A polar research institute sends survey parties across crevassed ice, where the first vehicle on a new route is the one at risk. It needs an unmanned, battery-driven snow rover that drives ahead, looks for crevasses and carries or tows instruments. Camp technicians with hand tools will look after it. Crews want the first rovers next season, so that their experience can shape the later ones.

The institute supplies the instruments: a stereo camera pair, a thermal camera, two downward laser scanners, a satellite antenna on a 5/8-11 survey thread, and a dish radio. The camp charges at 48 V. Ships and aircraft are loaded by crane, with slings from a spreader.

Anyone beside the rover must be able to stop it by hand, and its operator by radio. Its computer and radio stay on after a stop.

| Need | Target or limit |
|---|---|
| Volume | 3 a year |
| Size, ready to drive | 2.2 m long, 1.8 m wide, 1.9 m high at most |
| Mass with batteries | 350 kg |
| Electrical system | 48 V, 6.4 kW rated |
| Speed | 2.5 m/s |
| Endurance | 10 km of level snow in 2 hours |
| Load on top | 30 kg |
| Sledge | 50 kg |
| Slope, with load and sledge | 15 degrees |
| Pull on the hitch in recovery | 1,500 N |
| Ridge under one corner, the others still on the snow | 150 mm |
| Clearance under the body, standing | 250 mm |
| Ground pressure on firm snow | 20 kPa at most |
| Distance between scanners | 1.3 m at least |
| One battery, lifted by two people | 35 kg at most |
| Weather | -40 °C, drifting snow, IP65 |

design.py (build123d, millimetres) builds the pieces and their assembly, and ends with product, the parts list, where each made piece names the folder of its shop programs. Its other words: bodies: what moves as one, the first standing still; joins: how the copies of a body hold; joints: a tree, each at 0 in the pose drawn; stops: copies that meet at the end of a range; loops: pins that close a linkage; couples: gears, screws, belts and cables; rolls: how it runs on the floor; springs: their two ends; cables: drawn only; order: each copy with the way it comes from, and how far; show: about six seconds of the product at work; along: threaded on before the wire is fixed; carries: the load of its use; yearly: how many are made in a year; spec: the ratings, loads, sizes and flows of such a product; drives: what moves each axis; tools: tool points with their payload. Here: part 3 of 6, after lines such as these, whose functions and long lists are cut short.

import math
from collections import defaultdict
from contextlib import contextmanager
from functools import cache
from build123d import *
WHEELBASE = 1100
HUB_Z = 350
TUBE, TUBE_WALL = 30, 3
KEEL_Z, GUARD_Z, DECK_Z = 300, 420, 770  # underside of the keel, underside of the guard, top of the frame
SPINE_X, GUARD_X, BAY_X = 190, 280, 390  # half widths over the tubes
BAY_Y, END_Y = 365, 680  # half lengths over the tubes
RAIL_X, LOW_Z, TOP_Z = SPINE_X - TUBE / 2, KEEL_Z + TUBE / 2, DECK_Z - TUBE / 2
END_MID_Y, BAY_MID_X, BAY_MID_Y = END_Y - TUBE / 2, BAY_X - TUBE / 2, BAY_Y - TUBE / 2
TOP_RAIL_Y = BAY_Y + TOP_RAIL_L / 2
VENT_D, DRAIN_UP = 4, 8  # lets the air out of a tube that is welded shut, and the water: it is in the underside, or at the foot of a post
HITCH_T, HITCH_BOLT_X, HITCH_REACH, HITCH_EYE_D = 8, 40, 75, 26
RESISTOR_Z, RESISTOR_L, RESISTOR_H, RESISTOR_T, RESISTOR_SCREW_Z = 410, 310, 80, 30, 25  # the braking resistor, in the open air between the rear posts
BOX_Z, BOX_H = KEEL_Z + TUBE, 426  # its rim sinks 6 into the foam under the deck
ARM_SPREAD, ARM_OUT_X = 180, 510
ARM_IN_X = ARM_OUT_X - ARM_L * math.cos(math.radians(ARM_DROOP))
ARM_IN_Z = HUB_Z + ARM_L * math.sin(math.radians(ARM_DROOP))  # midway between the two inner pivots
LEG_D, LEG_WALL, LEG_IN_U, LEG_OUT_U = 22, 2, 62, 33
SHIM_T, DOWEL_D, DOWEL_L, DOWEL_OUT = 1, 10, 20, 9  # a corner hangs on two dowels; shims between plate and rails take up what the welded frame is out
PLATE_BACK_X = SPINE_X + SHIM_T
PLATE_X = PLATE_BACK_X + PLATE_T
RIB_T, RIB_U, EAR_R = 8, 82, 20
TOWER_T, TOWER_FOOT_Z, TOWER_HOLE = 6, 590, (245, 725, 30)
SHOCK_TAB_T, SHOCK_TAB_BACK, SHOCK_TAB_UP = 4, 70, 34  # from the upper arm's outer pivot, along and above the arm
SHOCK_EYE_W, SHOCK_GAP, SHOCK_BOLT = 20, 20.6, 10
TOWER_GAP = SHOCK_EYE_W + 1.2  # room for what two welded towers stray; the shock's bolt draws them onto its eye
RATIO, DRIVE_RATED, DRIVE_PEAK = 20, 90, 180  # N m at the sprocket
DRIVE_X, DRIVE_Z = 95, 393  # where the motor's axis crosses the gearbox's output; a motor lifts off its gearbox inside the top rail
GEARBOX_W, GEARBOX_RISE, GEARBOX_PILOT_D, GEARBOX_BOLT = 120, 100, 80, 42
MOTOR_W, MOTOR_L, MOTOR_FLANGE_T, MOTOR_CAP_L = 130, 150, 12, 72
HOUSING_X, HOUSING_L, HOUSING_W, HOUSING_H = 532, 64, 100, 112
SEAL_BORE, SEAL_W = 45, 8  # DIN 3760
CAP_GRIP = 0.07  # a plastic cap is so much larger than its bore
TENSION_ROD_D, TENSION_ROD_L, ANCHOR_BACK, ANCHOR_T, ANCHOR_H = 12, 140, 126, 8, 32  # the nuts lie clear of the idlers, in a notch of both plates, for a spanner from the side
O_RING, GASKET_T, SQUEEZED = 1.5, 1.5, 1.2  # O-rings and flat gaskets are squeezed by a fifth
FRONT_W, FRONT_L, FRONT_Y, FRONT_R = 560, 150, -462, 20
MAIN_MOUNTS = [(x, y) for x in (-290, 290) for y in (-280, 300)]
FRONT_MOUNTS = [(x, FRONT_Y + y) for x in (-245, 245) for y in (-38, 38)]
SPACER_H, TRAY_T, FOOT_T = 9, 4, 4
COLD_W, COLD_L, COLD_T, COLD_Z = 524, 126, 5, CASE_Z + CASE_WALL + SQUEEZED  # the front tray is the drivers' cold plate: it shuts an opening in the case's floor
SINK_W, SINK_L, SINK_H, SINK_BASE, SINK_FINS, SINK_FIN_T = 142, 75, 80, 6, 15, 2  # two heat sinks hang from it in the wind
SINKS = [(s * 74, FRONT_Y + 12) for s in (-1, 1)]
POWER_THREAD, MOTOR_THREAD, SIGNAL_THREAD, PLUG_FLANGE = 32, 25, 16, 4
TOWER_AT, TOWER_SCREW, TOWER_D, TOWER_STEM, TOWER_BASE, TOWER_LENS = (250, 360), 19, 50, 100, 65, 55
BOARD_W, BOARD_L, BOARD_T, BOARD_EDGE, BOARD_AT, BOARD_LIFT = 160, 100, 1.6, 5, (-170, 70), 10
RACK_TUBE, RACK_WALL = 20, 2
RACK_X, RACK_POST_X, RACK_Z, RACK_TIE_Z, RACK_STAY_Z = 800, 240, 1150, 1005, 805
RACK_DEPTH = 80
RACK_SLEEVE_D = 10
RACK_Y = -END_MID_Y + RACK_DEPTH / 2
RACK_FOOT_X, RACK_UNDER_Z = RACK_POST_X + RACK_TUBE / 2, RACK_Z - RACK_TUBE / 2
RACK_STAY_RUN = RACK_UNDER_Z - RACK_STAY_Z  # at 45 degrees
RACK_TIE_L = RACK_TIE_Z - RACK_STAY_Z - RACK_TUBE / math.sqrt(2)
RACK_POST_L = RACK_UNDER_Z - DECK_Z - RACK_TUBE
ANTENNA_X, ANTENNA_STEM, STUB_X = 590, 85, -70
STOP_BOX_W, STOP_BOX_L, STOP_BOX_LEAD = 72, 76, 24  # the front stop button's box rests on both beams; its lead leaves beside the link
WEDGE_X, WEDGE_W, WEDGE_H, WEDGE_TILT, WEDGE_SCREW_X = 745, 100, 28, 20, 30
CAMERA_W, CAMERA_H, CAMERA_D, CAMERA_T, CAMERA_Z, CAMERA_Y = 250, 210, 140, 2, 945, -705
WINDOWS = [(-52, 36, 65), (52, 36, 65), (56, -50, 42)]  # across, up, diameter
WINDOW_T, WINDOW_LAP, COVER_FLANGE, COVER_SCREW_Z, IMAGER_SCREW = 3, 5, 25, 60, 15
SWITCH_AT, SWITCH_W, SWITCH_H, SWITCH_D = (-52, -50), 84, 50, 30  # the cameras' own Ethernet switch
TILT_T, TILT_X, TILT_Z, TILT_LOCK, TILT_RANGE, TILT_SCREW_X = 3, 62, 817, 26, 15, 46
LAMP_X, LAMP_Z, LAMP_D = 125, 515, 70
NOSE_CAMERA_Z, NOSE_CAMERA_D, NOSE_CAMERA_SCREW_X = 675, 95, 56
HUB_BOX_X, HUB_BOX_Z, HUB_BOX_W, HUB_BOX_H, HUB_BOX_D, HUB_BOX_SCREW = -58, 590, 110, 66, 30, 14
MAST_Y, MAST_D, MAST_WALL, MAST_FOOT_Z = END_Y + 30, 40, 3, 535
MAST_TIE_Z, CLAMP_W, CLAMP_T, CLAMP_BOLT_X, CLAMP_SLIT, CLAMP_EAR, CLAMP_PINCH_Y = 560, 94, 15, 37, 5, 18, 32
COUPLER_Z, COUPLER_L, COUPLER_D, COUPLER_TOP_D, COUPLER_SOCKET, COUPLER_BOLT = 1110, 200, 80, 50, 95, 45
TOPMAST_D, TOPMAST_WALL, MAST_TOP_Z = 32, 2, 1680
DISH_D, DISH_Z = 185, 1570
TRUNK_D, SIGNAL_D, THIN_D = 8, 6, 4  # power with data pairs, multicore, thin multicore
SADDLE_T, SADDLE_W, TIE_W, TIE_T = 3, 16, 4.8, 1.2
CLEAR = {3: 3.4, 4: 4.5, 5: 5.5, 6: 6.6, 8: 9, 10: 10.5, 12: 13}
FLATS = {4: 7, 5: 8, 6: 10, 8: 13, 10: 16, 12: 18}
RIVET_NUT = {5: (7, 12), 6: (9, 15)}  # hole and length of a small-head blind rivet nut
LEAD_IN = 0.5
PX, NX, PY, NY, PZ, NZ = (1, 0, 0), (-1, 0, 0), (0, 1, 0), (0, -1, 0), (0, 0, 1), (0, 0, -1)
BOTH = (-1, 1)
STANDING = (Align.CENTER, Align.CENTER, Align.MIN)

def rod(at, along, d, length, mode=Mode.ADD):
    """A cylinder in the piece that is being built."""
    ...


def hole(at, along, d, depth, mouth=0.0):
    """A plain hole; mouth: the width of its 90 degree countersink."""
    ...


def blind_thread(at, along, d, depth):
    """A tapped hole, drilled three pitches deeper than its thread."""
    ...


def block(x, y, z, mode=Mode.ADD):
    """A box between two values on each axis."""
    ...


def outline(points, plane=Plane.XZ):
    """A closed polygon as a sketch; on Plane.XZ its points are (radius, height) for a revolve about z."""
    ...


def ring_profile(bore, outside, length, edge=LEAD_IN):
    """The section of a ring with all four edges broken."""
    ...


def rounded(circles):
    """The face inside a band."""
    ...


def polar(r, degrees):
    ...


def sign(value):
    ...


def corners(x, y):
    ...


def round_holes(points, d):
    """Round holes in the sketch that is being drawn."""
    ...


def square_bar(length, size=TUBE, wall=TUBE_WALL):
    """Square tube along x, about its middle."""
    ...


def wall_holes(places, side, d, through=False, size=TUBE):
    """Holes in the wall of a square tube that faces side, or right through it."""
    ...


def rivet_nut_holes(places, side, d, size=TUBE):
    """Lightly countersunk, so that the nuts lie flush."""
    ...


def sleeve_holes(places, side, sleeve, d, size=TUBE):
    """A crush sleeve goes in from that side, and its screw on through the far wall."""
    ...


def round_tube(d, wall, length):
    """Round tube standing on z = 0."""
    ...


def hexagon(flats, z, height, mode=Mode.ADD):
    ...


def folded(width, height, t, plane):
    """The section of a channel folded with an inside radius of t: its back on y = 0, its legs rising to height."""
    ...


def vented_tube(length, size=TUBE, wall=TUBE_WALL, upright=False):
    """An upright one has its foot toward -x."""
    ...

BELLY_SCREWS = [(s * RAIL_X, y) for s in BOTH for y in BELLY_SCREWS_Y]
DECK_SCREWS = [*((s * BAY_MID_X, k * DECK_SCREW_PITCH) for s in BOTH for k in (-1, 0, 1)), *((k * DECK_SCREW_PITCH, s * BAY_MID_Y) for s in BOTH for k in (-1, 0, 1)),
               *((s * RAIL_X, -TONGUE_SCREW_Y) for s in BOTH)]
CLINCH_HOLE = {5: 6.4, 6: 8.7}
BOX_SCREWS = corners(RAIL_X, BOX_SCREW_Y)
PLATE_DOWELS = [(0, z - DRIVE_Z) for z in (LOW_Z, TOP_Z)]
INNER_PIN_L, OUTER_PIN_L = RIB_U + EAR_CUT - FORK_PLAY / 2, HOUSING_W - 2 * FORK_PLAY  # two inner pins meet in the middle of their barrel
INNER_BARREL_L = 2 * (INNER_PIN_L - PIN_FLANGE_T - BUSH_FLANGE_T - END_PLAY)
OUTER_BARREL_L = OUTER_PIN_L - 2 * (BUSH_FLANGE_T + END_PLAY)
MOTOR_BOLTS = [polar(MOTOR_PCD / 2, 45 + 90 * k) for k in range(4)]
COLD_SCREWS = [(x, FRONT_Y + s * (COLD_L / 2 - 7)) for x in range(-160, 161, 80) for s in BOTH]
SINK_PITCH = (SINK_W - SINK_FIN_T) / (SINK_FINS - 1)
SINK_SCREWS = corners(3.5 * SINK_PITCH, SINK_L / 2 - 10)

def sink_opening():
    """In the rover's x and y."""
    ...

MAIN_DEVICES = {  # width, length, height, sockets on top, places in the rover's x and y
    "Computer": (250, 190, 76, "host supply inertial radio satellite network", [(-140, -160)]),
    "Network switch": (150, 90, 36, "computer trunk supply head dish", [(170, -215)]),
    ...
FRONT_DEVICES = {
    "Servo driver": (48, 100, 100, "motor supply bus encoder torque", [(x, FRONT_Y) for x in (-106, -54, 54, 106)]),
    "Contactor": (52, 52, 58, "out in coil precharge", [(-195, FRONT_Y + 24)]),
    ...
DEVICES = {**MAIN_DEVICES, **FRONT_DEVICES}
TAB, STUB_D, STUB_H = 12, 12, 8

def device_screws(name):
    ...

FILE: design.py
def device_sockets(name):
    """One row along the rear edge, and more toward the front where one is too short."""
    width, length, _, uses, _ = DEVICES[name]
    uses, edge = uses.split(), length / 2 - 10 if length > 30 else 0
    rows = math.ceil(len(uses) / (width // (STUB_D + 2)))
    count = math.ceil(len(uses) / rows)
    return {use: (width * ((k % count + 0.5) / count - 0.5), edge - 2 * edge * (k // count) / max(rows - 1, 1)) for k, use in enumerate(uses)}


def device(name, fins=0):
    """A sealed unit with a mounting tab along two sides."""
    width, length, height = DEVICES[name][:3]
    with BuildPart() as part:
        with BuildSketch():
            RectangleRounded(width, length, 4)
        extrude(amount=height)
        with BuildSketch():
            RectangleRounded(width - 2, length + 2 * TAB, 3)
            round_holes(device_screws(name), CLEAR[4])
        extrude(amount=FOOT_T)
        if fins:
            with Locations((0, -12, height)), GridLocations((width - 12) / fins, 0, fins, 1):
                Box((width - 12) / fins / 2, length - 36, 16, mode=Mode.SUBTRACT)
        for x, y in device_sockets(name).values():
            rod((x, y, height), PZ, STUB_D, STUB_H)
    return part.part


def make_computer():
    return device("Computer", fins=18)


def make_network_switch():
    return device("Network switch")


def make_satellite_receiver():
    return device("Satellite receiver")


def make_radio_receiver():
    return device("Radio receiver")


def make_inertial_unit():
    return device("Inertial unit")


def make_safety_relay():
    return device("Safety relay")


def make_main_converter():
    return device("Main converter", fins=14)


def make_aux_converter():
    return device("Aux converter", fins=10)


def make_case_heater():
    return device("Case heater", fins=6)


def make_servo_driver():
    return device("Servo driver")


def make_contactor():
    return device("Contactor")


def make_precharge_resistor():
    return device("Precharge resistor")


def make_fuse_block():
    return device("Fuse block")


def make_main_fuse():
    return device("Main fuse")


def make_brake_chopper():
    return device("Brake chopper")


def make_terminal_block():
    return device("Terminal block")


def make_heater_controller():
    return device("Heater controller")


def make_heat_sink():
    """A length of extrusion; its base lies on z = 0."""
    with BuildPart() as sink:
        Box(SINK_W, SINK_L, SINK_BASE, align=STANDING)
        with GridLocations(SINK_PITCH, 0, SINK_FINS, 1):
            Box(SINK_FIN_T, SINK_L, SINK_H, align=STANDING)
        for x, y in SINK_SCREWS:
            hole((x, y, 0), PZ, CLEAR[4], SINK_BASE)
    return sink.part


BOARD_SCREWS = [(k * (BOARD_W / 2 - BOARD_EDGE), s * (BOARD_L / 2 - BOARD_EDGE)) for k in (-1, 0, 1) for s in BOTH]
BOARD_HEADERS = {use: (x, s * (BOARD_L / 2 - 8)) for s, row in ((1, {"stop": -55, "supply": -22, "sense": 18, "bus": 38, "host": 58}), (-1, {"brakes": -55, "lamps": -22, "tower": 20, "heater": 55})) for use, x in row.items()}


def make_controller_board():
    with BuildPart() as board:
        with BuildSketch():
            Rectangle(BOARD_W, BOARD_L)
            round_holes(BOARD_SCREWS, 3.2)
        extrude(amount=BOARD_T)
    return board.part


def make_board_post():
    """M3 male to female."""
    with BuildPart() as post:
        hexagon(5.5, 0, BOARD_LIFT)
        rod((0, 0, 0), NZ, 3, 6)
        hole((0, 0, BOARD_LIFT), NZ, 3, 7)
    return post.part


def device_holes(devices):
    return [(x + dx, y + dy) for name, (*_, places) in devices.items() for x, y in places for dx, dy in device_screws(name)]


BOARD_POSTS = [(BOARD_AT[0] + x, BOARD_AT[1] + y) for x, y in BOARD_SCREWS]
MAIN_TRAY_WINDOWS = [(-165, -14, 230, 44), (-140, -160, 190, 150), (-170, 70, 130, 64), (170, 102, 200, 40), (170, 200, 130, 80), (170, -215, 100, 60), (-170, 230, 80, 56)]  # x, y, width, length


def make_main_tray():
    """In the rover's x and y."""
    (xs, ys), margin = zip(*MAIN_MOUNTS), 18
    with BuildPart() as plate:
        with BuildSketch():
            with Locations((0, (min(ys) + max(ys)) / 2)):
                RectangleRounded(2 * (max(xs) + margin), max(ys) - min(ys) + 2 * margin, 12)
            for x, y, width, length in MAIN_TRAY_WINDOWS:
                with Locations((x, y)):
                    RectangleRounded(width, length, 8, mode=Mode.SUBTRACT)
            round_holes(MAIN_MOUNTS, CLEAR[6])
            round_holes(device_holes(MAIN_DEVICES), 4)
            round_holes(BOARD_POSTS, 3)
        extrude(amount=TRAY_T)
    return plate.part


def make_front_tray():
    """In the rover's x and y."""
    with BuildPart() as plate:
        with BuildSketch():
            with Locations((0, FRONT_Y)):
                RectangleRounded(COLD_W, COLD_L, 10)
            round_holes(FRONT_MOUNTS, CLEAR[6])
            round_holes([*device_holes(FRONT_DEVICES), *COLD_SCREWS, *((x + dx, y + dy) for x, y in SINKS for dx, dy in SINK_SCREWS)], 4)
        extrude(amount=COLD_T)
    return plate.part


def make_tray_gasket():
    with BuildPart() as gasket:
        with BuildSketch():
            with Locations((0, FRONT_Y)):
                RectangleRounded(COLD_W, COLD_L, 10)
            add(sink_opening(), mode=Mode.SUBTRACT)
            round_holes(FRONT_MOUNTS, CLEAR[6])
            round_holes(COLD_SCREWS, CLEAR[4])
        extrude(amount=GASKET_T)
    return gasket.part


def tower_spigot(z, grip=0.0):
    """The section of the spigot onto which the next tier is pushed."""
    r = (TOWER_D - grip) / 2 - 4
    return [(r, z), (r, z + 6), (0, z + 6)]


TOWER_FOOT, TOWER_FOOT_T, TOWER_THREAD_L, TOWER_SCREWS = 52, 13, 11, corners(TOWER_SCREW, TOWER_SCREW)


def make_tower_stem():
    """Its screws come from inside the lid, into blind inserts; the rim of its foot sets the gasket's squeeze."""
    top = TOWER_STEM + TOWER_BASE
    with BuildPart() as stem:
        with BuildSketch():
            RectangleRounded(TOWER_FOOT, TOWER_FOOT, 7)
        extrude(amount=TOWER_FOOT_T)
        revolve(outline([(0, TOWER_FOOT_T), (13, TOWER_FOOT_T), (9, 28), (9, TOWER_STEM), (14, TOWER_STEM), (TOWER_D / 2, TOWER_STEM + 30), (TOWER_D / 2, top), *tower_spigot(top)]), Axis.Z)
        with BuildSketch():
            RectangleRounded(TOWER_FOOT - 4, TOWER_FOOT - 4, 5)
        extrude(amount=SQUEEZED, mode=Mode.SUBTRACT)
        hole((0, 0, 0), PZ, 12, 20)
        for x, y in TOWER_SCREWS:
            hole((x, y, 0), PZ, 4, TOWER_THREAD_L)
    return stem.part


def make_tower_gasket():
    with BuildPart() as gasket:
        with BuildSketch():
            RectangleRounded(TOWER_FOOT - 5, TOWER_FOOT - 5, 5)
            round_holes([(0, 0)], 14)
            round_holes(TOWER_SCREWS, CLEAR[4])
        extrude(amount=GASKET_T)
    return gasket.part


def tower_lens(last=False):
    r = TOWER_D / 2
    top = [(r, TOWER_LENS - 4), (r - 4, TOWER_LENS), (0, TOWER_LENS)] if last else [(r, TOWER_LENS - 1), (r - 1, TOWER_LENS), *tower_spigot(TOWER_LENS)]
    with BuildPart() as lens:
        revolve(outline([*tower_spigot(0, CAP_GRIP)[::-1], (r - 1, 0), (r, 1), *top]), Axis.Z)
    return lens.part


def make_green_lens():
    return tower_lens()


def make_amber_lens():
    return tower_lens()


def make_red_lens():
    return tower_lens(last=True)


# ================================================================ sensor rack: 6061 square tube, TIG welded
RACK = dict(size=RACK_TUBE, wall=RACK_WALL)
RACK_STAY_L = RACK_STAY_RUN * math.sqrt(2)
RACK_BOLTS = [(x, RACK_Y + y) for x, y in corners(RAIL_X, RACK_DEPTH / 2)]
RACK_LINKS_X = [STUB_X, 0, *(s * x for s in BOTH for x in (RACK_POST_X, ANTENNA_X, RACK_X - RACK_TUBE / 2))]


def make_rack_beam():
    with BuildPart() as beam:
        square_bar(2 * RACK_X, **RACK)
        wall_holes([s * WEDGE_X + k * WEDGE_SCREW_X for s, k in corners(1, 1)], PZ, CLEAR[4], through=True, size=RACK_TUBE)
    return beam.part


def make_rack_foot():
    with BuildPart() as foot:
        square_bar(2 * RACK_FOOT_X, **RACK)
        sleeve_holes((-RAIL_X, RAIL_X), PZ, RACK_SLEEVE_D, 6, RACK_TUBE)
        rivet_nut_holes((-TILT_SCREW_X, TILT_SCREW_X), PZ, 5, RACK_TUBE)
    return foot.part


def make_rack_post():
    return vented_tube(RACK_POST_L, **RACK, upright=True)


def make_rack_link():
    with BuildPart() as link:
        square_bar(RACK_DEPTH - RACK_TUBE, **RACK)
        sleeve_holes([0], NZ, RACK_SLEEVE_D, 6, RACK_TUBE)
    return link.part


RACK_SLEEVE = ring_profile(6.5, RACK_SLEEVE_D, RACK_TUBE - RACK_WALL, 0.3)


def make_rack_sleeve():
    with BuildPart() as sleeve:
        revolve(outline(RACK_SLEEVE), Axis.Z)
    return sleeve.part


def make_rack_stay():
    """Both ends are mitred at 45 degrees; +z is the underside, and -x the low end, where it drains."""
    with BuildPart() as stay:
        square_bar(RACK_STAY_L + 2 * RACK_TUBE, **RACK)
        for s in BOTH:
            split(bisect_by=Plane((s * RACK_STAY_L / 2, 0, 0), z_dir=(s, 0, -1)), keep=Keep.BOTTOM)
        wall_holes([2 - RACK_STAY_L / 2], PZ, VENT_D, size=RACK_TUBE)
    return stay.part


def make_rack_tie():
    with BuildPart() as tie:
        with Locations((RACK_TUBE / 2, 0, 0)):
            square_bar(RACK_TIE_L + RACK_TUBE, **RACK)
        split(bisect_by=Plane((RACK_TIE_L / 2, 0, 0), z_dir=(1, 0, -1)), keep=Keep.BOTTOM)
        wall_holes([0], NZ, VENT_D, size=RACK_TUBE)
    return tie.part


WEDGE_FACE = Plane((0, 0, -WEDGE_H), x_dir=PX, z_dir=(0, *polar(1, -90 - WEDGE_TILT)))
SCANNER_SCREW, SCANNER_LEAD, INSERT_L = 38, (45, 24), 8
WEDGE_SCREWS = corners(WEDGE_SCREW_X, RACK_DEPTH / 2)


def make_scanner_wedge():
    """It hangs under z = 0 and tips the scanner forward."""
    half = (RACK_DEPTH + RACK_TUBE) / 2
    with BuildPart() as wedge:
        with BuildSketch():
            RectangleRounded(WEDGE_W, 2 * half, 6)
        extrude(amount=-2 * WEDGE_H)
        split(bisect_by=WEDGE_FACE, keep=Keep.BOTTOM)
        with BuildSketch():
            RectangleRounded(WEDGE_W - 16, RACK_DEPTH - RACK_TUBE - 8, 6)
        extrude(amount=-10, mode=Mode.SUBTRACT)
        for x, y in WEDGE_SCREWS:
            hole((x, y, 0), NZ, 5, INSERT_L + 1.5)
        for s in BOTH:
            hole(WEDGE_FACE.from_local_coords((0, s * SCANNER_SCREW, 0)), -WEDGE_FACE.z_dir, 5, INSERT_L + 1.5)
    return wedge.part


def make_insert():
    with BuildPart() as insert:
        rod((0, 0, 0), NZ, 5, INSERT_L)
        hole((0, 0, 0), NZ, 4, INSERT_L)
    return insert.part


def make_scanner_body():
    with BuildPart() as body:
        with BuildSketch():
            SlotOverall(2 * SCANNER_SCREW + 16, 60, rotation=90)
            round_holes([(0, s * SCANNER_SCREW) for s in BOTH], CLEAR[4])
        extrude(amount=4)
        revolve(outline([(0, 4), (30, 4), (30, 44), (28, 48), (0, 48)]), Axis.Z)
        rod((SCANNER_LEAD[0], 0, SCANNER_LEAD[1]), NX, 14, 20)
    return body.part


def make_scanner_dome():
    with BuildPart() as dome:
        rod((0, 0, 0), PZ, 54, 34)
        fillet(dome.faces().sort_by(Axis.Z)[-1].edges(), 20)
    return dome.part


ANTENNA_THREAD, ANTENNA_PITCH, ANTENNA_STUD = 15.875, 25.4 / 11, 16  # 5/8-11 UNC survey stud
ANTENNA_POST = [(0, 0), (9.5, 0), (10, 0.5), (10, 45), (16, ANTENNA_STEM - 6), (16, ANTENNA_STEM), (6.2, ANTENNA_STEM), (6.2, ANTENNA_STEM + 4), (ANTENNA_THREAD / 2, ANTENNA_STEM + 4),
                (ANTENNA_THREAD / 2, ANTENNA_STEM + ANTENNA_STUD - 1.5), (ANTENNA_THREAD / 2 - 1.5, ANTENNA_STEM + ANTENNA_STUD), (0, ANTENNA_STEM + ANTENNA_STUD)]
ANTENNA_POST_THREAD_L = 16


def make_antenna_post():
    with BuildPart() as post:
        revolve(outline(ANTENNA_POST), Axis.Z)
        blind_thread((0, 0, 0), PZ, 6, ANTENNA_POST_THREAD_L)
    return post.part


def make_satellite_antenna():
    with BuildPart() as antenna:
        revolve(outline([(ANTENNA_THREAD / 2, 0), (22, 0), (46, 10), (48, 12), (48, 16), (40, 21), (0, 24), (0, ANTENNA_STUD + 2), (ANTENNA_THREAD / 2, ANTENNA_STUD + 2)]), Axis.Z)
        rod((-30, 0, 8), NZ, 10, 16)
    return antenna.part


TOP_CAMERA_Z, TOP_CAMERA_D = 86, 44


def make_top_camera():
    """On a ball stand; it looks toward -y."""
    with BuildPart() as camera:
        revolve(outline([(0, 0), (10, 0), (10, 22), (7, 26), (7, 40), (11, 44), (11, 54), (6, 58), (6, 70), (0, 70)]), Axis.Z)
        with BuildSketch(Plane.XZ):
            with Locations((0, TOP_CAMERA_Z)):
                RectangleRounded(50, 40, 13)
        extrude(amount=TOP_CAMERA_D / 2, both=True)
        rod((0, -TOP_CAMERA_D / 2, TOP_CAMERA_Z), NY, 26, 12)
        hole((0, 0, 0), PZ, 6, 14)
    return camera.part


def make_stop_box():
    """It stands on z = 0, with its button toward -y; its lead leaves from its underside."""
    with BuildPart() as box:
        with BuildSketch():
            RectangleRounded(STOP_BOX_W, STOP_BOX_L, 6)
        extrude(amount=STOP_BOX_W)
        hole((0, 0, 0), PZ, 6, 14)
    return box.part


def make_stop_box_button():
    """It stands on the box's face at z = 0."""
    with BuildPart() as button:
        revolve(outline([(0, 0), (17, 0), (17, 12), (10, 12), (10, 18), (20, 18), (20, 25), (14, 30), (0, 32)]), Axis.Z)
    return button.part


def make_stub_antenna():
    with BuildPart() as antenna:
        revolve(outline([(0, 0), (9, 0), (9, 10), (6, 14), (6, 30), (13, 34), (13, 62), (9, 68), (0, 68)]), Axis.Z)
        hole((0, 0, 0), PZ, 6, 14)
    return antenna.part


# ================================================================ camera box; its face lies on y = 0, about its middle
TILT_PIVOT_Y = RACK_Y - CAMERA_Y
CRADLE_SCREWS = corners(38, 22)
CRADLE_L, CRADLE_H, TILT_BASE_H = 80, 36, 44
CAMERA_SOCKET = (92, TILT_PIVOT_Y - 20)
COVER_SCREW_Y, COVER_PLAY = CAMERA_D - 15, 0.3


def make_camera_shell():
    """A weather hood folded from one blank: the cameras in it are sealed themselves, and its corners drain it."""
    w, h, t = CAMERA_W / 2, CAMERA_H / 2, CAMERA_T
    with BuildPart() as shell:
        extrude(folded(CAMERA_W, CAMERA_D, t, Plane.XY), h - 2 * t, both=True)
        extrude(folded(CAMERA_H, CAMERA_D, t, Plane.ZY), w - 2 * t, both=True)
        for s in BOTH:
            block((s * (w - t), s * w), (2 * t + 1, CAMERA_D), (t + 0.2 - h, h - t - 0.2))
            block((t + 0.2 - w, w - t - 0.2), (2 * t + 1, CAMERA_D), (s * (h - t), s * h))
        for x, z, d in WINDOWS:
            hole((x, 0, z), PY, d, t)
        for s, z in corners(1, COVER_SCREW_Z):
            hole((s * w, COVER_SCREW_Y, z), (-s, 0, 0), CLEAR[5], t)
        for x, y in CRADLE_SCREWS:
            hole((x, TILT_PIVOT_Y + y, -h), PZ, CLINCH_HOLE[5], t)
        hole((*CAMERA_SOCKET, -h), PZ, SIGNAL_THREAD + 0.5, t)
    return shell.part


def make_camera_cover():
    """Its outer face lies on y = 0, its flanges point to -y."""
    t, w = CAMERA_T, CAMERA_W / 2 - CAMERA_T
    with BuildPart() as cover:
        extrude(folded(2 * w, COVER_FLANGE, t, Plane((0, 0, 0), x_dir=PX, z_dir=NZ)), CAMERA_H / 2 - t - COVER_PLAY, both=True)
        for s, z in corners(1, COVER_SCREW_Z):
            hole((s * w, COVER_SCREW_Y - CAMERA_D, z), (-s, 0, 0), CLINCH_HOLE[5], t)
        for x, z, *_ in (*WINDOWS, SWITCH_AT):
            for s in BOTH:
                hole((x + s * IMAGER_SCREW, 0, z), NY, CLEAR[4], t)
    return cover.part


def window(d):
    with BuildPart() as pane:
        rod((0, 0, 0), PZ, d + 2 * WINDOW_LAP, WINDOW_T)
    return pane.part


def make_large_window():
    return window(WINDOWS[0][2])


def make_small_window():
    return window(WINDOWS[2][2])


IMAGER_W, IMAGER_L = (50, 50, 42), CAMERA_D - 2 * CAMERA_T - WINDOW_T - 3


def imager(size, length, lens):
    """Its back lies on z = 0."""
    with BuildPart() as camera:
        with BuildSketch():
            RectangleRounded(size, size, 5)
        extrude(amount=length)
        revolve(outline([(0, length), (lens / 2 - 5, length), (lens / 2, length + 10), (lens / 2, IMAGER_L), (lens / 2 - 3, IMAGER_L), (lens / 2 - 6, IMAGER_L - 4), (0, IMAGER_L - 2)]), Axis.Z)
        for s in BOTH:
            hole((s * IMAGER_SCREW, 0, 0), PZ, 4, 9)
    return camera.part


def make_stereo_camera():
    return imager(IMAGER_W[0], 64, 54)


def make_thermal_camera():
    return imager(IMAGER_W[2], 84, 36)


SWITCH_PORTS_X = {use: 16 * k for k, use in enumerate(("trunk", "windows", "left", "right", "thermal"), -2)}


def make_camera_switch():
    """Its back lies on z = 0."""
    with BuildPart() as switch:
        with BuildSketch():
            RectangleRounded(SWITCH_W, SWITCH_H, 5)
        extrude(amount=SWITCH_D)
        for x in SWITCH_PORTS_X.values():
            rod((x, 0, SWITCH_D), PZ, STUB_D, STUB_H)
        for s in BOTH:
            hole((s * IMAGER_SCREW, 0, 0), PZ, 4, 9)
    return switch.part

def tilt_bracket(side):
    """It stands on z = 0, and its wide holes let it be pushed up to the cradle; the lock screw runs in an arc about the pivot."""
    z, t, toe = TILT_Z - DECK_Z - RACK_TUBE, TILT_T, TILT_SCREW_X - 16
    half, slot = (RACK_DEPTH + RACK_TUBE) / 2, 6.4
    with BuildPart() as bracket:
        extrude(Plane.XZ * rounded([(toe, 0, 0), (TILT_X - 2 * t, 2 * t, 2 * t), (TILT_X, TILT_BASE_H, 0), (TILT_X - t, TILT_BASE_H, 0), (TILT_X - 2 * t, 2 * t, -t), (toe, t, 0)]), half, both=True)
        extrude(outline([(-half, 20), (-12, TILT_BASE_H), (-half, TILT_BASE_H)], Plane.YZ), TILT_X, both=True, mode=Mode.SUBTRACT)
        with BuildSketch(Plane.YZ):
            with Locations((0, z)):
                Circle(slot / 2)
            SlotArc(Edge.make_circle(TILT_LOCK, Plane((0, z, 0)), 0, TILT_RANGE), slot)
        extrude(amount=TILT_X, mode=Mode.SUBTRACT)
        for s in BOTH:
            hole((TILT_SCREW_X, s * RACK_DEPTH / 2, 0), PZ, CLEAR[6], t)
        if side < 0:
            mirror(about=Plane.YZ, mode=Mode.REPLACE)
    return bracket.part


def make_left_tilt_bracket():
    return tilt_bracket(1)


def make_right_tilt_bracket():
    return tilt_bracket(-1)


def make_tilt_cradle():
    """It hangs under z = 0."""
    half, z = TILT_X - TILT_T, TILT_Z - CAMERA_Z + CAMERA_H / 2
    with BuildPart() as cradle:
        extrude(folded(2 * half, CRADLE_H, TILT_T, Plane((0, 0, 0), x_dir=PX, z_dir=PY)), CRADLE_L / 2, both=True)
        extrude(outline([(-CRADLE_L / 2, -22), (-16, -CRADLE_H), (-CRADLE_L / 2, -CRADLE_H)], Plane.YZ), half, both=True, mode=Mode.SUBTRACT)
        for y in (0, TILT_LOCK):
            hole((-half, y, z), PX, CLINCH_HOLE[6], 2 * half)
        for x, y in CRADLE_SCREWS:
            hole((x, y, 0), NZ, CLEAR[5], TILT_T)
    return cradle.part


# ================================================================ front bay
LAMP_RISE, LAMP_FRONT = LAMP_Z - GUARD_Z - TUBE, 45


def make_lamp_body():
    """Its foot stands on z = 0; it shines toward -y."""
    with BuildPart() as lamp:
        revolve(outline([(0, 12), (20, 12), (LAMP_D / 2, -10), (LAMP_D / 2, -LAMP_FRONT), (0, -LAMP_FRONT)], Plane.XY.offset(LAMP_RISE)), Axis((0, 0, LAMP_RISE), PY))
        rod((0, 0, 0), PZ, 22, LAMP_RISE - 15)
        hole((0, 0, 0), PZ, 8, 16)
    return lamp.part


def make_lamp_lens():
    with BuildPart() as lens:
        revolve(outline([(0, 0), (LAMP_D / 2, 0), (LAMP_D / 2, 4), (LAMP_D / 2 - 4, 6), (LAMP_D / 4, 8), (0, 9)]), Axis.Z)
    return lens.part


NOSE_DROP, NOSE_FRONT = DECK_Z - TUBE - NOSE_CAMERA_Z, 38


def make_nose_camera():
    """It hangs under z = 0 and looks toward -y."""
    r = NOSE_CAMERA_D / 2
    with BuildPart() as camera:
        revolve(outline([(0, 12), (r - 4, 12), (r, 8), (r, 12 - NOSE_FRONT), (r - 5, 4 - NOSE_FRONT), (r - 16, -NOSE_FRONT), (0, -NOSE_FRONT)], Plane.XY.offset(-NOSE_DROP)), Axis((0, 0, -NOSE_DROP), PY))
        block((-12, 12), (-10, 10), (r - NOSE_DROP - 4, 0))
        block((-NOSE_CAMERA_SCREW_X - 8, NOSE_CAMERA_SCREW_X + 8), (-12, 12), (-4, 0))
        for s in BOTH:
            hole((s * NOSE_CAMERA_SCREW_X, 0, 0), NZ, CLEAR[5], 4)
    return camera.part


def make_nose_camera_lens():
    with BuildPart() as lens:
        revolve(outline([(0, 0), (16, 0), (15, 5), (10, 10), (0, 12)]), Axis.Z)
    return lens.part


HUB_BOX_RISE, HUB_BOX_BACK, HUB_BOX_HOLE_X, HUB_BOX_T = HUB_BOX_Z - GUARD_Z - TUBE, 19, 40, 4
HUB_PORTS_Z, HUB_PORT_L = (-24, -8, 8, 24), 12


def make_hub_bracket():
    """Its foot stands on z = 0, on the guard's sill."""
    t, back, stem = HUB_BOX_T, HUB_BOX_BACK, HUB_BOX_SCREW + 12
    with BuildPart() as bracket:
        extrude(Plane.YZ * rounded([(-12, 0, 0), (back - 2 * t, 2 * t, 2 * t), (back, HUB_BOX_RISE, 0), (back - t, HUB_BOX_RISE, 0), (back - 2 * t, 2 * t, -t), (-12, t, 0)]), stem, both=True)
        with BuildSketch(Plane.XZ.offset(-back)):
            with Locations((0, HUB_BOX_RISE)):
                RectangleRounded(HUB_BOX_W, HUB_BOX_H, 6)
        extrude(amount=t)
        for s in BOTH:
            hole((s * HUB_BOX_SCREW, 0, 0), PZ, CLEAR[5], t)
            hole((s * HUB_BOX_HOLE_X, back, HUB_BOX_RISE), NY, CLEAR[4], t)
    return bracket.part


def make_sensor_hub():
    """Its back lies on y = 0."""
    with BuildPart() as hub:
        with BuildSketch(Plane.XZ):
            RectangleRounded(HUB_BOX_W, HUB_BOX_H, 8)
        extrude(amount=HUB_BOX_D)
        chamfer(hub.faces().sort_by(Axis.Y)[0].edges(), 3)
        for z in HUB_PORTS_Z:
            rod((-HUB_BOX_W / 2 - HUB_PORT_L, -HUB_BOX_D / 2, z), PX, 13, HUB_BOX_W + 2 * HUB_PORT_L)
        for s in BOTH:
            hole((s * HUB_BOX_HOLE_X, 0, 0), NY, 4, 8)
    return hub.part


# ================================================================ mast
CLAMP_BACK, CLAMP_FOOT, CLAMP_TIP, CLAMP_BORE = END_Y - MAST_Y, 18, CLAMP_PINCH_Y + 9, MAST_D + 0.15
MAST_L, TOPMAST_Z = COUPLER_Z + COUPLER_SOCKET - MAST_FOOT_Z, COUPLER_Z + COUPLER_L - COUPLER_SOCKET
COUPLER_LAND = 28  # the chuck holds the cone here
COUPLER_BORE, PIN_SCREW_HOLE = 25, 6.2
CLIP_BORE, CLIP_EAR, CLIP_PINCH_Y = TOPMAST_D - CAP_GRIP, 5, 26  # the pole clips of dish and head
COUPLER = [(MAST_D / 2 + 1.1, 0), (COUPLER_D / 2, 0), (COUPLER_D / 2, COUPLER_LAND), (COUPLER_TOP_D / 2, COUPLER_L), (TOPMAST_D / 2 + 1.1, COUPLER_L), (TOPMAST_D / 2 + 0.1, COUPLER_L - 1), (TOPMAST_D / 2 + 0.1, COUPLER_L - COUPLER_SOCKET),
           (COUPLER_BORE / 2, COUPLER_L - COUPLER_SOCKET), (COUPLER_BORE / 2, COUPLER_SOCKET), (MAST_D / 2 + 0.1, COUPLER_SOCKET), (MAST_D / 2 + 0.1, 1)]
COUPLER_SCREWS = [(COUPLER_BOLT, MAST_D / 2), (COUPLER_L - COUPLER_BOLT, TOPMAST_D / 2)]  # height, the tube's radius there; each set screw goes 3 into a hole in its tube


def clamp_blank():
    """The collar's plan before it is bored and slit, about the mast's axis; its foot lies toward -y."""
    neck = MAST_D / 2 + 7
    with BuildSketch() as plan:
        Circle(neck)
        with Locations((0, CLAMP_BACK + CLAMP_FOOT / 2)):
            Rectangle(CLAMP_W, CLAMP_FOOT)
        with Locations((0, CLAMP_TIP / 2)):
            Rectangle(2 * CLAMP_EAR, CLAMP_TIP)
        fillet([v for v in plan.vertices() if abs(math.hypot(v.X, v.Y) - neck) < 0.01], 4)
    return plan.face()


def make_mast_clamp():
    with BuildPart() as clamp:
        extrude(clamp_blank(), CLAMP_T / 2, both=True)
        hole((0, 0, -CLAMP_T / 2), PZ, CLAMP_BORE, CLAMP_T)
        block((-CLAMP_SLIT / 2, CLAMP_SLIT / 2), (0, CLAMP_TIP), (-CLAMP_T, CLAMP_T), Mode.SUBTRACT)
        for s in BOTH:
            hole((s * CLAMP_BOLT_X, CLAMP_BACK, 0), PY, CLEAR[6], CLAMP_FOOT)
            hole((s * CLAMP_EAR, CLAMP_PINCH_Y, 0), (-s, 0, 0), CLEAR[6] if s > 0 else 6, CLAMP_EAR)
    return clamp.part


def make_mast():
    with BuildPart() as mast:
        round_tube(MAST_D, MAST_WALL, MAST_L)
        hole((0, MAST_D / 2, COUPLER_Z + COUPLER_BOLT - MAST_FOOT_Z), NY, PIN_SCREW_HOLE, MAST_D / 2)
    return mast.part


def make_topmast():
    with BuildPart() as mast:
        round_tube(TOPMAST_D, TOPMAST_WALL, MAST_TOP_Z - TOPMAST_Z)
        hole((0, TOPMAST_D / 2, COUPLER_SOCKET - COUPLER_BOLT), NY, PIN_SCREW_HOLE, TOPMAST_D / 2)
    return mast.part


def make_mast_grommet():
    plug = MAST_D / 2 - MAST_WALL + 0.3
    with BuildPart() as grommet:
        revolve(outline([(SIGNAL_D / 2, -3), (MAST_D / 2, -3), (MAST_D / 2, 0), (plug, 0), (plug, 9), (plug - 1, 10), (SIGNAL_D / 2, 10)]), Axis.Z)
    return grommet.part


def make_mast_coupler():
    with BuildPart() as coupler:
        revolve(outline(COUPLER), Axis.Z)
        for z, _ in COUPLER_SCREWS:
            hole((0, COUPLER_D / 2, z), NY, 6, COUPLER_D / 2)
    return coupler.part


def make_dish_radio():
    """About the topmast, which its clip grips; it faces +y."""
    r = DISH_D / 2
    with BuildPart() as dish:
        with BuildSketch():
            with BuildLine():
                Polyline((0, 20), (26, 20), (30, 38))
                RadiusArc((30, 38), (r, 72), -150)
                Line((r, 72), (r, 80))
                RadiusArc((r, 80), (0, 98), -250)
                Line((0, 98), (0, 20))
            make_face()
        revolve(axis=Axis.Y)
        rod((0, 0, -20), PZ, TOPMAST_D + 10, 40)
        block((-14, 14), (0, 24), (-20, 20))
        block((-CLIP_EAR, CLIP_EAR), (-CLIP_PINCH_Y - 6, 0), (-10, 10))
        hole((0, 0, -20), PZ, CLIP_BORE, 40)
        hole((CLIP_EAR, -CLIP_PINCH_Y, 0), NX, CLEAR[4], 2 * CLIP_EAR)
        block((-1.5, 1.5), (-CLIP_PINCH_Y - 6, 0), (-20, 20), Mode.SUBTRACT)
    return dish.part


def make_mast_head():
    """Its slit socket grips the topmast's end at z = 0."""
    with BuildPart() as head:
        revolve(outline([(CLIP_BORE / 2, -26), (20, -26), (20, 0), (24, 4), (24, 18), (16, 26), (0, 28), (0, 0), (CLIP_BORE / 2, 0)]), Axis.Z)
        block((-42, 52), (-14, 14), (0, 5))
        block((-CLIP_EAR, CLIP_EAR), (18, CLIP_PINCH_Y + 6), (-24, -6))
        hole((CLIP_EAR, CLIP_PINCH_Y, -15), NX, CLEAR[4], 2 * CLIP_EAR)
        block((-1.5, 1.5), (0, CLIP_PINCH_Y + 6), (-26, -2), Mode.SUBTRACT)
    return head.part


def make_mast_camera():
    with BuildPart() as camera:
        with BuildSketch():
            RectangleRounded(28, 34, 6)
        extrude(amount=34)
        rod((0, -17, 18), NY, 20, 12)
    return camera.part


# ================================================================ standard parts
def shank(d, length):
    tip = min(0.12 * d, 0.6)
    return [(0, -length), (d / 2 - tip, -length), (d / 2, tip - length)]


@cache
def make_cap_screw(d, length):
    """ISO 4762"""
    head, key = {3: (5.5, 2.5), 4: (7, 3), 5: (8.5, 4), 6: (10, 5), 8: (13, 6), 10: (16, 8), 12: (18, 10)}[d]
    with BuildPart() as screw:
        revolve(outline([*shank(d, length), (d / 2, 0), (head / 2, 0), (head / 2, 0.9 * d), (0.45 * head, d), (0, d)]), Axis.Z)
        hexagon(key, 0.45 * d, d, Mode.SUBTRACT)
    return screw.part


@cache
def make_button_screw(d, length):
    """ISO 7380"""
    head, key = {4: (7.6, 2.5), 5: (9.5, 3), 6: (10.5, 4)}[d]
    with BuildPart() as screw:
        revolve(outline([*shank(d, length), (d / 2, 0), (head / 2, 0), (head / 2, 0.08 * d), (0.45 * head, 0.22 * d), (0.7 * key, 0.55 * d), (0, 0.55 * d)]), Axis.Z)
        hexagon(key, 0.15 * d, d, Mode.SUBTRACT)
    return screw.part


@cache
def make_hex_bolt(d, length):
    """ISO 4017"""
    with BuildPart() as bolt:
        revolve(outline([*shank(d, length), (d / 2, 0), (0, 0)]), Axis.Z)
        hexagon(FLATS[d], 0, 0.64 * d)
    return bolt.part


@cache
def make_set_screw(d, length):
    """ISO 4026"""
    with BuildPart() as screw:
        revolve(outline([*shank(d, length), (d / 2, 0), (0, 0)]), Axis.Z)
        hexagon(d / 2, -3, 3, Mode.SUBTRACT)
    return screw.part


def make_flange_bolt():
    """DIN 6921 M10 x 20"""
    with BuildPart() as bolt:
        revolve(outline([*shank(10, 20), (5, 0), (11.15, 0), (11.15, 1.5), (7.5, 3), (0, 3)]), Axis.Z)
        hexagon(15, 1.5, 7.7)
    return bolt.part


def make_dowel():
    """ISO 2338"""
    with BuildPart() as pin:
        revolve(outline([(0, 0), (DOWEL_D / 2 - LEAD_IN, 0), (DOWEL_D / 2, 2), (DOWEL_D / 2, DOWEL_L - 2), (DOWEL_D / 2 - LEAD_IN, DOWEL_L), (0, DOWEL_L)]), Axis.Z)
    return pin.part


def make_tension_rod():
    with BuildPart() as stud:
        revolve(outline([*shank(TENSION_ROD_D, TENSION_ROD_L), (TENSION_ROD_D / 2, 0), (0, 0)]), Axis.Z)
    return stud.part


NUT_H = {4: 3.2, 5: 4.7, 6: 5.2, 8: 6.8, 10: 8.4, 12: 10.8}


@cache
def make_nut(d, height, collar=0.0):
    """ISO 4032 and 4035, or ISO 10511 with the collar that holds its nylon ring."""
    with BuildPart() as nut:
        hexagon(FLATS[d], 0, height)
        if collar:
            with Locations((0, 0, height)):
                Cone(0.47 * FLATS[d], 0.4 * FLATS[d], collar, align=STANDING)
        hole((0, 0, 0), PZ, d, height + collar)
    return nut.part


def make_lock_nut(d):
    return make_nut(d, NUT_H[d], 0.45 * d if d == 4 else 0.3 * d)


WASHERS = {4: (4.3, 9, 0.8), 6: (6.4, 12, 1.6), 8: (8.4, 16, 1.6), 10: (10.5, 20, 2), 12: (13, 24, 2.5)}  # ISO 7089
WIDE_WASHER = (10.5, 30, 2.5)  # ISO 7093 M10


@cache
def make_washer(bore, outside, thickness):
    with BuildPart() as washer:
        round_tube(outside, (outside - bore) / 2, thickness)
    return washer.part


@cache
def make_clinch_nut(d):
    body, height = {5: (8.7, 2), 6: (11, 4)}[d]
    with BuildPart() as nut:
        revolve(outline([(d / 2, -0.9), (CLINCH_HOLE[d] / 2, -0.9), (CLINCH_HOLE[d] / 2, 0), (body / 2, 0), (body / 2, height), (d / 2, height)]), Axis.Z)
    return nut.part


@cache
def make_rivet_nut(d):
    """Its head lies flush under z = 0; the bulge that it forms behind the wall is left out."""
    body, length = RIVET_NUT[d]
    with BuildPart() as nut:
        revolve(outline([(d / 2 + 0.3, 0), (body / 2 + LEAD_IN, 0), (body / 2, -LEAD_IN), (body / 2, -length), (d / 2, -length), (d / 2, -d), (d / 2 + 0.3, -d)]), Axis.Z)
    return nut.part


def cable_tie(circles):
    """Drawn taut round a tube and its cables, which lie toward +x; its head lies toward -x."""
    back = min(x - r for x, _, r in circles) - TIE_T
    with BuildPart() as tie:
        with BuildSketch():
            add(rounded([(x, y, r + TIE_T) for x, y, r in circles]))
            add(rounded(circles), mode=Mode.SUBTRACT)
        extrude(amount=TIE_W / 2, both=True)
        block((back - 3, back + TIE_T / 2), (-3, 3), (-3.5, 3.5))
    return tie.part


def rack_cable_tie(d, beside=0):
    h = RACK_TUBE / 2
    return cable_tie([(-h, -h, 0), (h, -h, 0), (h + d / 2, 0, d / 2), (h, h, 0), *([(0, h + beside / 2, beside / 2)] if beside else []), (-h, h, 0)])


def make_stay_cable_tie():
    return rack_cable_tie(SIGNAL_D)


def make_beam_cable_tie():
    return rack_cable_tie(THIN_D)


def make_post_cable_tie():
    return rack_cable_tie(THIN_D, TRUNK_D)


def make_mast_cable_tie():
    return cable_tie([(0, 0, MAST_D / 2), ((MAST_D + THIN_D) / 2, 0, THIN_D / 2)])


def make_topmast_cable_tie():
    return cable_tie([(0, 0, TOPMAST_D / 2), ((TOPMAST_D + THIN_D) / 2, 0, THIN_D / 2)])


def make_power_o_ring():
    return o_ring(POWER_THREAD + 1)


def make_panel_o_ring():
    return o_ring(MOTOR_THREAD + 1)


def make_signal_o_ring():
    return o_ring(SIGNAL_THREAD + 1)


def o_ring(bore):
    with BuildPart() as ring:
        Torus((bore + O_RING) / 2, O_RING / 2)
    return ring.part


def make_rack_cap():
    return make_tube_cap(RACK_TUBE, RACK_WALL)


def make_tube_cap(size=TUBE, wall=TUBE_WALL):
    """Its plug lies under z = 0."""
    with BuildPart() as cap:
        Box(size, size, 3, align=STANDING)
        chamfer(cap.faces().sort_by(Axis.Z)[-1].edges(), 1.5)
        plug = (size + CAP_GRIP) / 2 - wall
        block((-plug, plug), (-plug, plug), (-8, 0))
        block((2 - plug, plug - 2), (2 - plug, plug - 2), (-8, 0), Mode.SUBTRACT)
    return cap.part


# ================================================================ where each copy stands, what it moves with, and how it goes in
# Every screw that has no lock nut, and the tension rod in its block, goes in with threadlocker.
PLACES, BODIES = defaultdict(list), {"chassis": []}
JOINS, JOINTS, LOOPS, COUPLES, STOPS, SPRINGS, DRIVES, CABLES, ORDER = [], [], [], [], [], [], [], [], []
BENCHES = [ORDER]


class Site:
    """The rover's own axes, or a corner's: x outward, y from the axle toward that end of the rover."""

    def __init__(self, name="", side=1, end=1, y=0):
        self.name, self.side, self.end, self.y = name, side, end, y

    def way(self, v):
        x, y, z = v
        return Vector(self.side * x, self.end * y, z)

    def point(self, p):
        return self.way(p) + Vector(0, self.end * self.y, 0)

    def local(self, p):
        return self.way(p - Vector(0, self.end * self.y, 0))

    def at(self, p, x=None, y=None, z=None):
        """A place from two of a piece's axes, or from its z alone if it is round; the piece is symmetric along the third."""
        x, y, z = (v if v is None else self.way(v).normalized() for v in (x, y, z))
        if x is None and y is None:
            x = Vector(PX if abs(z.X) < 0.5 else PY)
            x -= z * x.dot(z)
        return Location(Plane(origin=self.point(p), x_dir=y.cross(z) if x is None else x, z_dir=x.cross(y) if z is None else z))

    def put(self, piece, p, body=None, **axes):
        PLACES[piece].append(self.at(p, **(axes or dict(x=PX, z=PZ))))
        copy = f"{piece}-{len(PLACES[piece])}"
        BODIES.setdefault(self.body(body), []).append(copy)
        return copy

    def body(self, name):
        return f"{self.name} {name}".strip() if name else "chassis"

    def step(self, way, travel, *copies):
        """The copies come in along a straight line, from that side."""
        BENCHES[-1].append({"put": list(copies), "from": list(self.way(way).normalized()), "travel": travel})
        return copies if len(copies) > 1 else copies[0]

    def fit(self, piece, p, way, travel, body=None, **axes):
        return self.step(way, travel, self.put(piece, p, body, **axes))

    def screws(self, piece, points, out, body=None, travel=None):
        """Screws, nuts or washers whose heads face out."""
        length = piece.split()[-1].partition("x")[2]
        travel = travel or (int(length) if length.isdigit() else 20) + 5
        copies = [self.put(piece, p, body, z=out) for p in points]
        self.step(out, travel, *copies)
        return copies

    def joint(self, name, kind, on, moves, p, axis, **more):
        JOINTS.append({"name": self.body(name), "type": kind, "on": self.body(on), "moves": self.body(moves), "at": list(self.point(p)), "axis": list(axis), **more})
        return self.body(name)

    def loop(self, a, b, p, axis):
        LOOPS.append({"between": [self.body(a), self.body(b)], "at": list(self.point(p)), "axis": list(axis)})


ROVER = Site()
CORNERS = [Site(f"{end} {side}", sx, sy, WHEELBASE / 2) for end, sy in (("front", -1), ("rear", 1)) for side, sx in (("right", -1), ("left", 1))]


def first(*copies):
    BENCHES[-1].append({"put": list(copies)})
    return copies if len(copies) > 1 else copies[0]


@contextmanager
def bench(name):
    """What is put together inside this block is built aside, and goes in later as one."""
    BENCHES.append([])
    yield "@" + name
    ORDER.append({"group": name, "steps": BENCHES.pop()})


def join(kind, copy, *others):
    JOINS.extend([copy, other, kind] for other in others)
    return copy


def rivet_nuts(d, points, out, holder):
    """Sets a nut at each point; holder gives the tube that is there."""
    for p, nut in zip(points, ROVER.screws(f"Rivet nut M{d}", points, out)):
        join("crimp", nut, holder(*p))


def sleeved_screws(piece, points, out, site=ROVER, travel=None):
    """Screws through a square tube, each with a crush sleeve and a washer."""
    d = int(piece.split(" M")[1].split("x")[0])
    sleeve, length = ("Crush sleeve", TUBE - TUBE_WALL) if d == 8 else ("Rack sleeve", RACK_TUBE - RACK_WALL)
    site.screws(sleeve, shifted(points, out, -length), out, travel=travel or length + 8)
    site.screws(f"Washer M{d}", points, out, travel=travel)
    site.screws(piece, shifted(points, out, WASHERS[d][2]), out, travel=travel)


def shifted(points, way, by):
    return [Vector(p) + Vector(way) * by for p in points]


def lay_frame():
    fit, put = ROVER.fit, ROVER.put
    along = dict(x=PY, z=PZ)
    keel = dict(zip(BOTH, first(*[put("Keel rail", (s * RAIL_X, 0, LOW_Z), x=(0, s, 0), z=PZ) for s in BOTH])))
    ties = {y: join("weld", fit("Hitch tie" if y == END_MID_Y else "Keel tie", (0, y, LOW_Z), PZ, 40), *keel.values()) for y in (-END_MID_Y, -BAY_MID_Y, BAY_MID_Y, END_MID_Y)}
    for e in BOTH:
        join("weld", fit("Shear panel", (0, e * TOP_RAIL_Y, KEEL_Z), PZ, 40), *keel.values(), ties[e * BAY_MID_Y], ties[e * END_MID_Y])
    posts, beams = {}, {}
    for s in BOTH:
        outriggers = [join("weld", fit("Outrigger", (s * (SPINE_X + BAY_X - TUBE) / 2, e * BAY_MID_Y, LOW_Z), PZ, 40), keel[s]) for e in BOTH]
        sill = join("weld", fit("Sill", (s * BAY_MID_X, 0, LOW_Z), PZ, 40, **along), *outriggers)
        posts[s] = [join("weld", fit("Bay post", (s * BAY_MID_X, e * BAY_MID_Y, (KEEL_Z + DECK_Z) / 2), PZ, 40, x=PZ, z=(s, 0, 0)), sill) for e in BOTH]
        beams[s] = join("weld", fit("Side beam", (s * BAY_MID_X, 0, TOP_Z), PZ, 40, **along), *posts[s])
    bay = {e: join("weld", fit("Bay beam", (0, e * BAY_MID_Y, TOP_Z), PZ, 40), *beams.values()) for e in BOTH}
    stubs = [join("weld", fit("Stub post", (s * RAIL_X, -END_MID_Y, (KEEL_Z + TUBE + GUARD_Z) / 2), PZ, 40, x=PZ, z=NY), keel[s]) for s in BOTH]
    sill = join("weld", fit("Guard sill", (0, -END_MID_Y, GUARD_Z + TUBE / 2), PZ, 40), *stubs)
    guard = [join("weld", fit("Guard post", (s * (GUARD_X - TUBE / 2), -END_MID_Y, (GUARD_Z + DECK_Z) / 2), PZ, 40, x=PZ, z=NY), sill) for s in BOTH]
    rear = [join("weld", fit("Rear post", (s * RAIL_X, END_MID_Y, (KEEL_Z + DECK_Z) / 2), PZ, 40, x=PZ, z=PY), keel[s]) for s in BOTH]
    mast_tie = join("weld", fit("Mast tie", (0, END_MID_Y, MAST_TIE_Z), PY, 40), *rear)
    ends = {-1: join("weld", fit("Guard beam", (0, -END_MID_Y, TOP_Z), PZ, 40), *guard), 1: join("weld", fit("Rear beam", (0, END_MID_Y, TOP_Z), PZ, 40), *rear)}
    rails = {(s, e): join("weld", fit("Top rail", (s * RAIL_X, e * TOP_RAIL_Y, TOP_Z), PZ, 40, x=(0, e, 0), y=(-s, 0, 0)), bay[e], ends[e]) for s, e in corners(1, 1)}
    on_keel = lambda x, y, z: keel[sign(x)]
    on_top = lambda x, y, z: beams[sign(x)] if abs(x) == BAY_MID_X else bay[sign(y)] if abs(y) == BAY_MID_Y else ends[-1] if y == -END_MID_Y else rails[sign(x), -1]
    rivet_nuts(5, [(x, y, KEEL_Z) for x, y in BELLY_SCREWS], NZ, on_keel)
    rivet_nuts(5, [(x, y, BOX_Z) for x, y in BOX_SCREWS], PZ, on_keel)
    rivet_nuts(5, [(x, y, DECK_Z) for x, y in DECK_SCREWS], PZ, on_top)
    rivet_nuts(6, [(x, y, DECK_Z) for x, y in RACK_BOLTS], PZ, on_top)
    rivet_nuts(5, [(s * NOSE_CAMERA_SCREW_X, -END_MID_Y, DECK_Z - TUBE) for s in BOTH], NZ, on_top)
    rivet_nuts(5, [(HUB_BOX_X + s * HUB_BOX_SCREW, -END_MID_Y, GUARD_Z + TUBE) for s in BOTH], PZ, lambda *_: sill)
    rivet_nuts(5, [(x, END_Y - TUBE, RESISTOR_Z + z) for x, z in corners(RAIL_X, RESISTOR_SCREW_Z)], NY, lambda x, y, z: rear[x > 0])
    rivet_nuts(6, [(s * CLAMP_BOLT_X, END_Y, z) for s in BOTH for z in (MAST_TIE_Z, TOP_Z)], PY, lambda x, y, z: ends[1] if z == TOP_Z else mast_tie)
    for s in BOTH:
        for tube, x, y, z in ((keel[s], RAIL_X, END_Y, LOW_Z), (f"Sill-{(s + 3) // 2}", BAY_MID_X, BAY_Y, LOW_Z), (beams[s], BAY_MID_X, BAY_Y, TOP_Z)):
            for e in BOTH:
                join("press", fit("Tube cap", (s * x, e * y, z), (0, e, 0), 15, x=PX, z=(0, e, 0)), tube)
        for tube, x, y, z in ((sill, GUARD_X, -END_MID_Y, GUARD_Z + TUBE / 2), (ends[-1], GUARD_X, -END_MID_Y, TOP_Z), (ends[1], SPINE_X, END_MID_Y, TOP_Z)):
            join("press", fit("Tube cap", (s * x, y, z), (s, 0, 0), 15, x=PY, z=(s, 0, 0)), tube)
    hitch_bolts = [(s * HITCH_BOLT_X, END_MID_Y, KEEL_Z + TUBE) for s in BOTH]
    fit("Hitch", (0, END_MID_Y, KEEL_Z - HITCH_T), NZ, 20)
    sleeved_screws("Cap screw M8x50", hitch_bolts, PZ)
    ROVER.screws("Lock nut M8", shifted(hitch_bolts, NZ, TUBE + HITCH_T), NZ)


def lay_drive(c):
    """The corner plate with its gearbox and motor."""
    plate = first(c.put("Corner plate", (PLATE_BACK_X, 0, DRIVE_Z), y=PZ, z=PX))
    for s in BOTH:
        join("weld", c.fit("Shock tower", (0, s * (TOWER_GAP + TOWER_T) / 2, 0), PX, 20, x=PX, y=PZ), plate)
        join("weld", c.fit("Pivot rib", (ARM_IN_X, s * (RIB_U + RIB_T / 2), ARM_IN_Z), PX, 20, x=PX, z=(0, -s, 0)), plate)
    join("press", plate, *c.screws(f"Dowel {DOWEL_D}x{DOWEL_L}", [(PLATE_BACK_X + DOWEL_L - DOWEL_OUT, u, DRIVE_Z + z) for u, z in PLATE_DOWELS], NX))
    middle, face, upright = (DRIVE_X, 0, DRIVE_Z), Vector(DRIVE_X, 0, DRIVE_Z + GEARBOX_RISE), dict(x=NY, z=PZ)
    _, hub, output = c.step(NX, 70, c.put("Gearbox case", middle), c.put("Gearbox input", middle, "rotor", **upright), c.put("Gearbox output", middle, "output"))
    c.screws("Cap screw M8x25", [(PLATE_X, u, DRIVE_Z + z) for u, z in corners(GEARBOX_BOLT, GEARBOX_BOLT)], PX)
    tail = face + Vector(0, 0, MOTOR_L)
    _, stator, rotor, *_ = c.step(PZ, 60, c.put("Motor housing", face, **upright), c.put("Motor stator", face), c.put("Motor rotor", face, "rotor", **upright),
                                  c.put("Motor brake", tail), c.put("Motor encoder", tail + Vector(0, 0, 38)), c.put("Motor cap", tail))
    c.screws("Cap screw M8x25", [face + Vector(x, y, MOTOR_FLANGE_T) for x, y in MOTOR_BOLTS], PZ)
    join("press", hub, rotor)  # it slides on over the key, and the gearbox's own clamping hub grips it
    drive = c.joint("drive", "hinge", None, "output", middle, PX)
    COUPLES.append({"follows": c.joint("rotor", "hinge", None, "rotor", face, PZ), "drive": drive, "ratio": RATIO * c.side, "between": [hub, output], "unit": True})
    DRIVES.append({"joint": drive, "by": [stator, rotor], "rated": DRIVE_RATED, "peak": DRIVE_PEAK, "speed": 900, "brake": True})
    return output


def lay_arm(c, body, z):
    """A wishbone whose outer pivot is at that height; the upper one carries the shock's tabs."""
    outer, inner = Vector(ARM_OUT_X, 0, z), Vector(ARM_IN_X, 0, z + ARM_IN_Z - HUB_Z)
    out = (outer - inner).normalized()
    up = Vector(-out.Z, 0, out.X)
    with bench(c.body(body)) as group:
        barrels = [first(c.put("Outer barrel", outer - Vector(0, OUTER_BARREL_L / 2, 0), body, z=PY))]
        if z > HUB_Z:
            for s in BOTH:
                join("weld", c.fit("Shock tab", outer + Vector(0, s * (SHOCK_GAP + SHOCK_TAB_T) / 2, 0), (0, s, 0), 50, body, x=out, y=up), barrels[0])
        legs = []
        for s in BOTH:
            root = inner + Vector(0, s * LEG_IN_U, 0)
            run = (outer + Vector(0, s * LEG_OUT_U, 0) - root).normalized()
            legs.append(c.fit("Arm leg", root, -out, 20, body, x=run, z=Vector(0, s, 0) - run * (s * run.Y)))
        barrels.append(c.fit("Inner barrel", inner - Vector(0, INNER_BARREL_L / 2, 0), -out, 20, body, x=out, z=PY))
        for leg in legs:
            join("weld", leg, *barrels)
        for tube, at, length in zip(barrels, (outer, inner), (OUTER_BARREL_L, INNER_BARREL_L)):
            for s in BOTH:
                join("press", c.fit("Pivot bush", at + Vector(0, s * length / 2, 0), (0, s, 0), 25, body, z=(0, -s, 0)), tube)
        for s in BOTH:
            c.fit("Inner pin", inner + Vector(0, s * INNER_PIN_L, 0), (0, s, 0), INNER_PIN_L + 5, z=(0, -s, 0))
        c.fit("Outer pin", outer - Vector(0, OUTER_PIN_L / 2, 0), PY, HOUSING_W + 5, "upright", z=PY)
    return group, inner, outer


def lay_pivot_bolt(c, piece, at, grip, body=None):
    for s in BOTH:
        c.screws("Washer M10", [at + Vector(0, s * grip / 2, 0)], (0, s, 0), body)
    c.screws(piece, [at + Vector(0, grip / 2 + WASHERS[10][2], 0)], PY, body)
    c.screws("Lock nut M10", [at - Vector(0, grip / 2 + WASHERS[10][2], 0)], NY, body)


def lay_hub_bearing(c, housing, s, travel):
    """The outer or the inner tapered bearing, greased, and the seal over it; gives its cone."""
    mouth, out, inward = Vector(HOUSING_X + (1 + s) * HOUSING_L / 2, 0, HUB_Z), Vector(s, 0, 0), (-s, 0, 0)
    face = mouth - out * SEAL_W
    cup, cone = c.step(out, travel, c.put("Taper cup", face, "upright", z=inward), c.put("Taper cone", face, "hub", z=inward))
    join("press", housing, cup, c.fit("Hub seal", mouth, out, travel - 15, "upright", z=inward))
    return cone
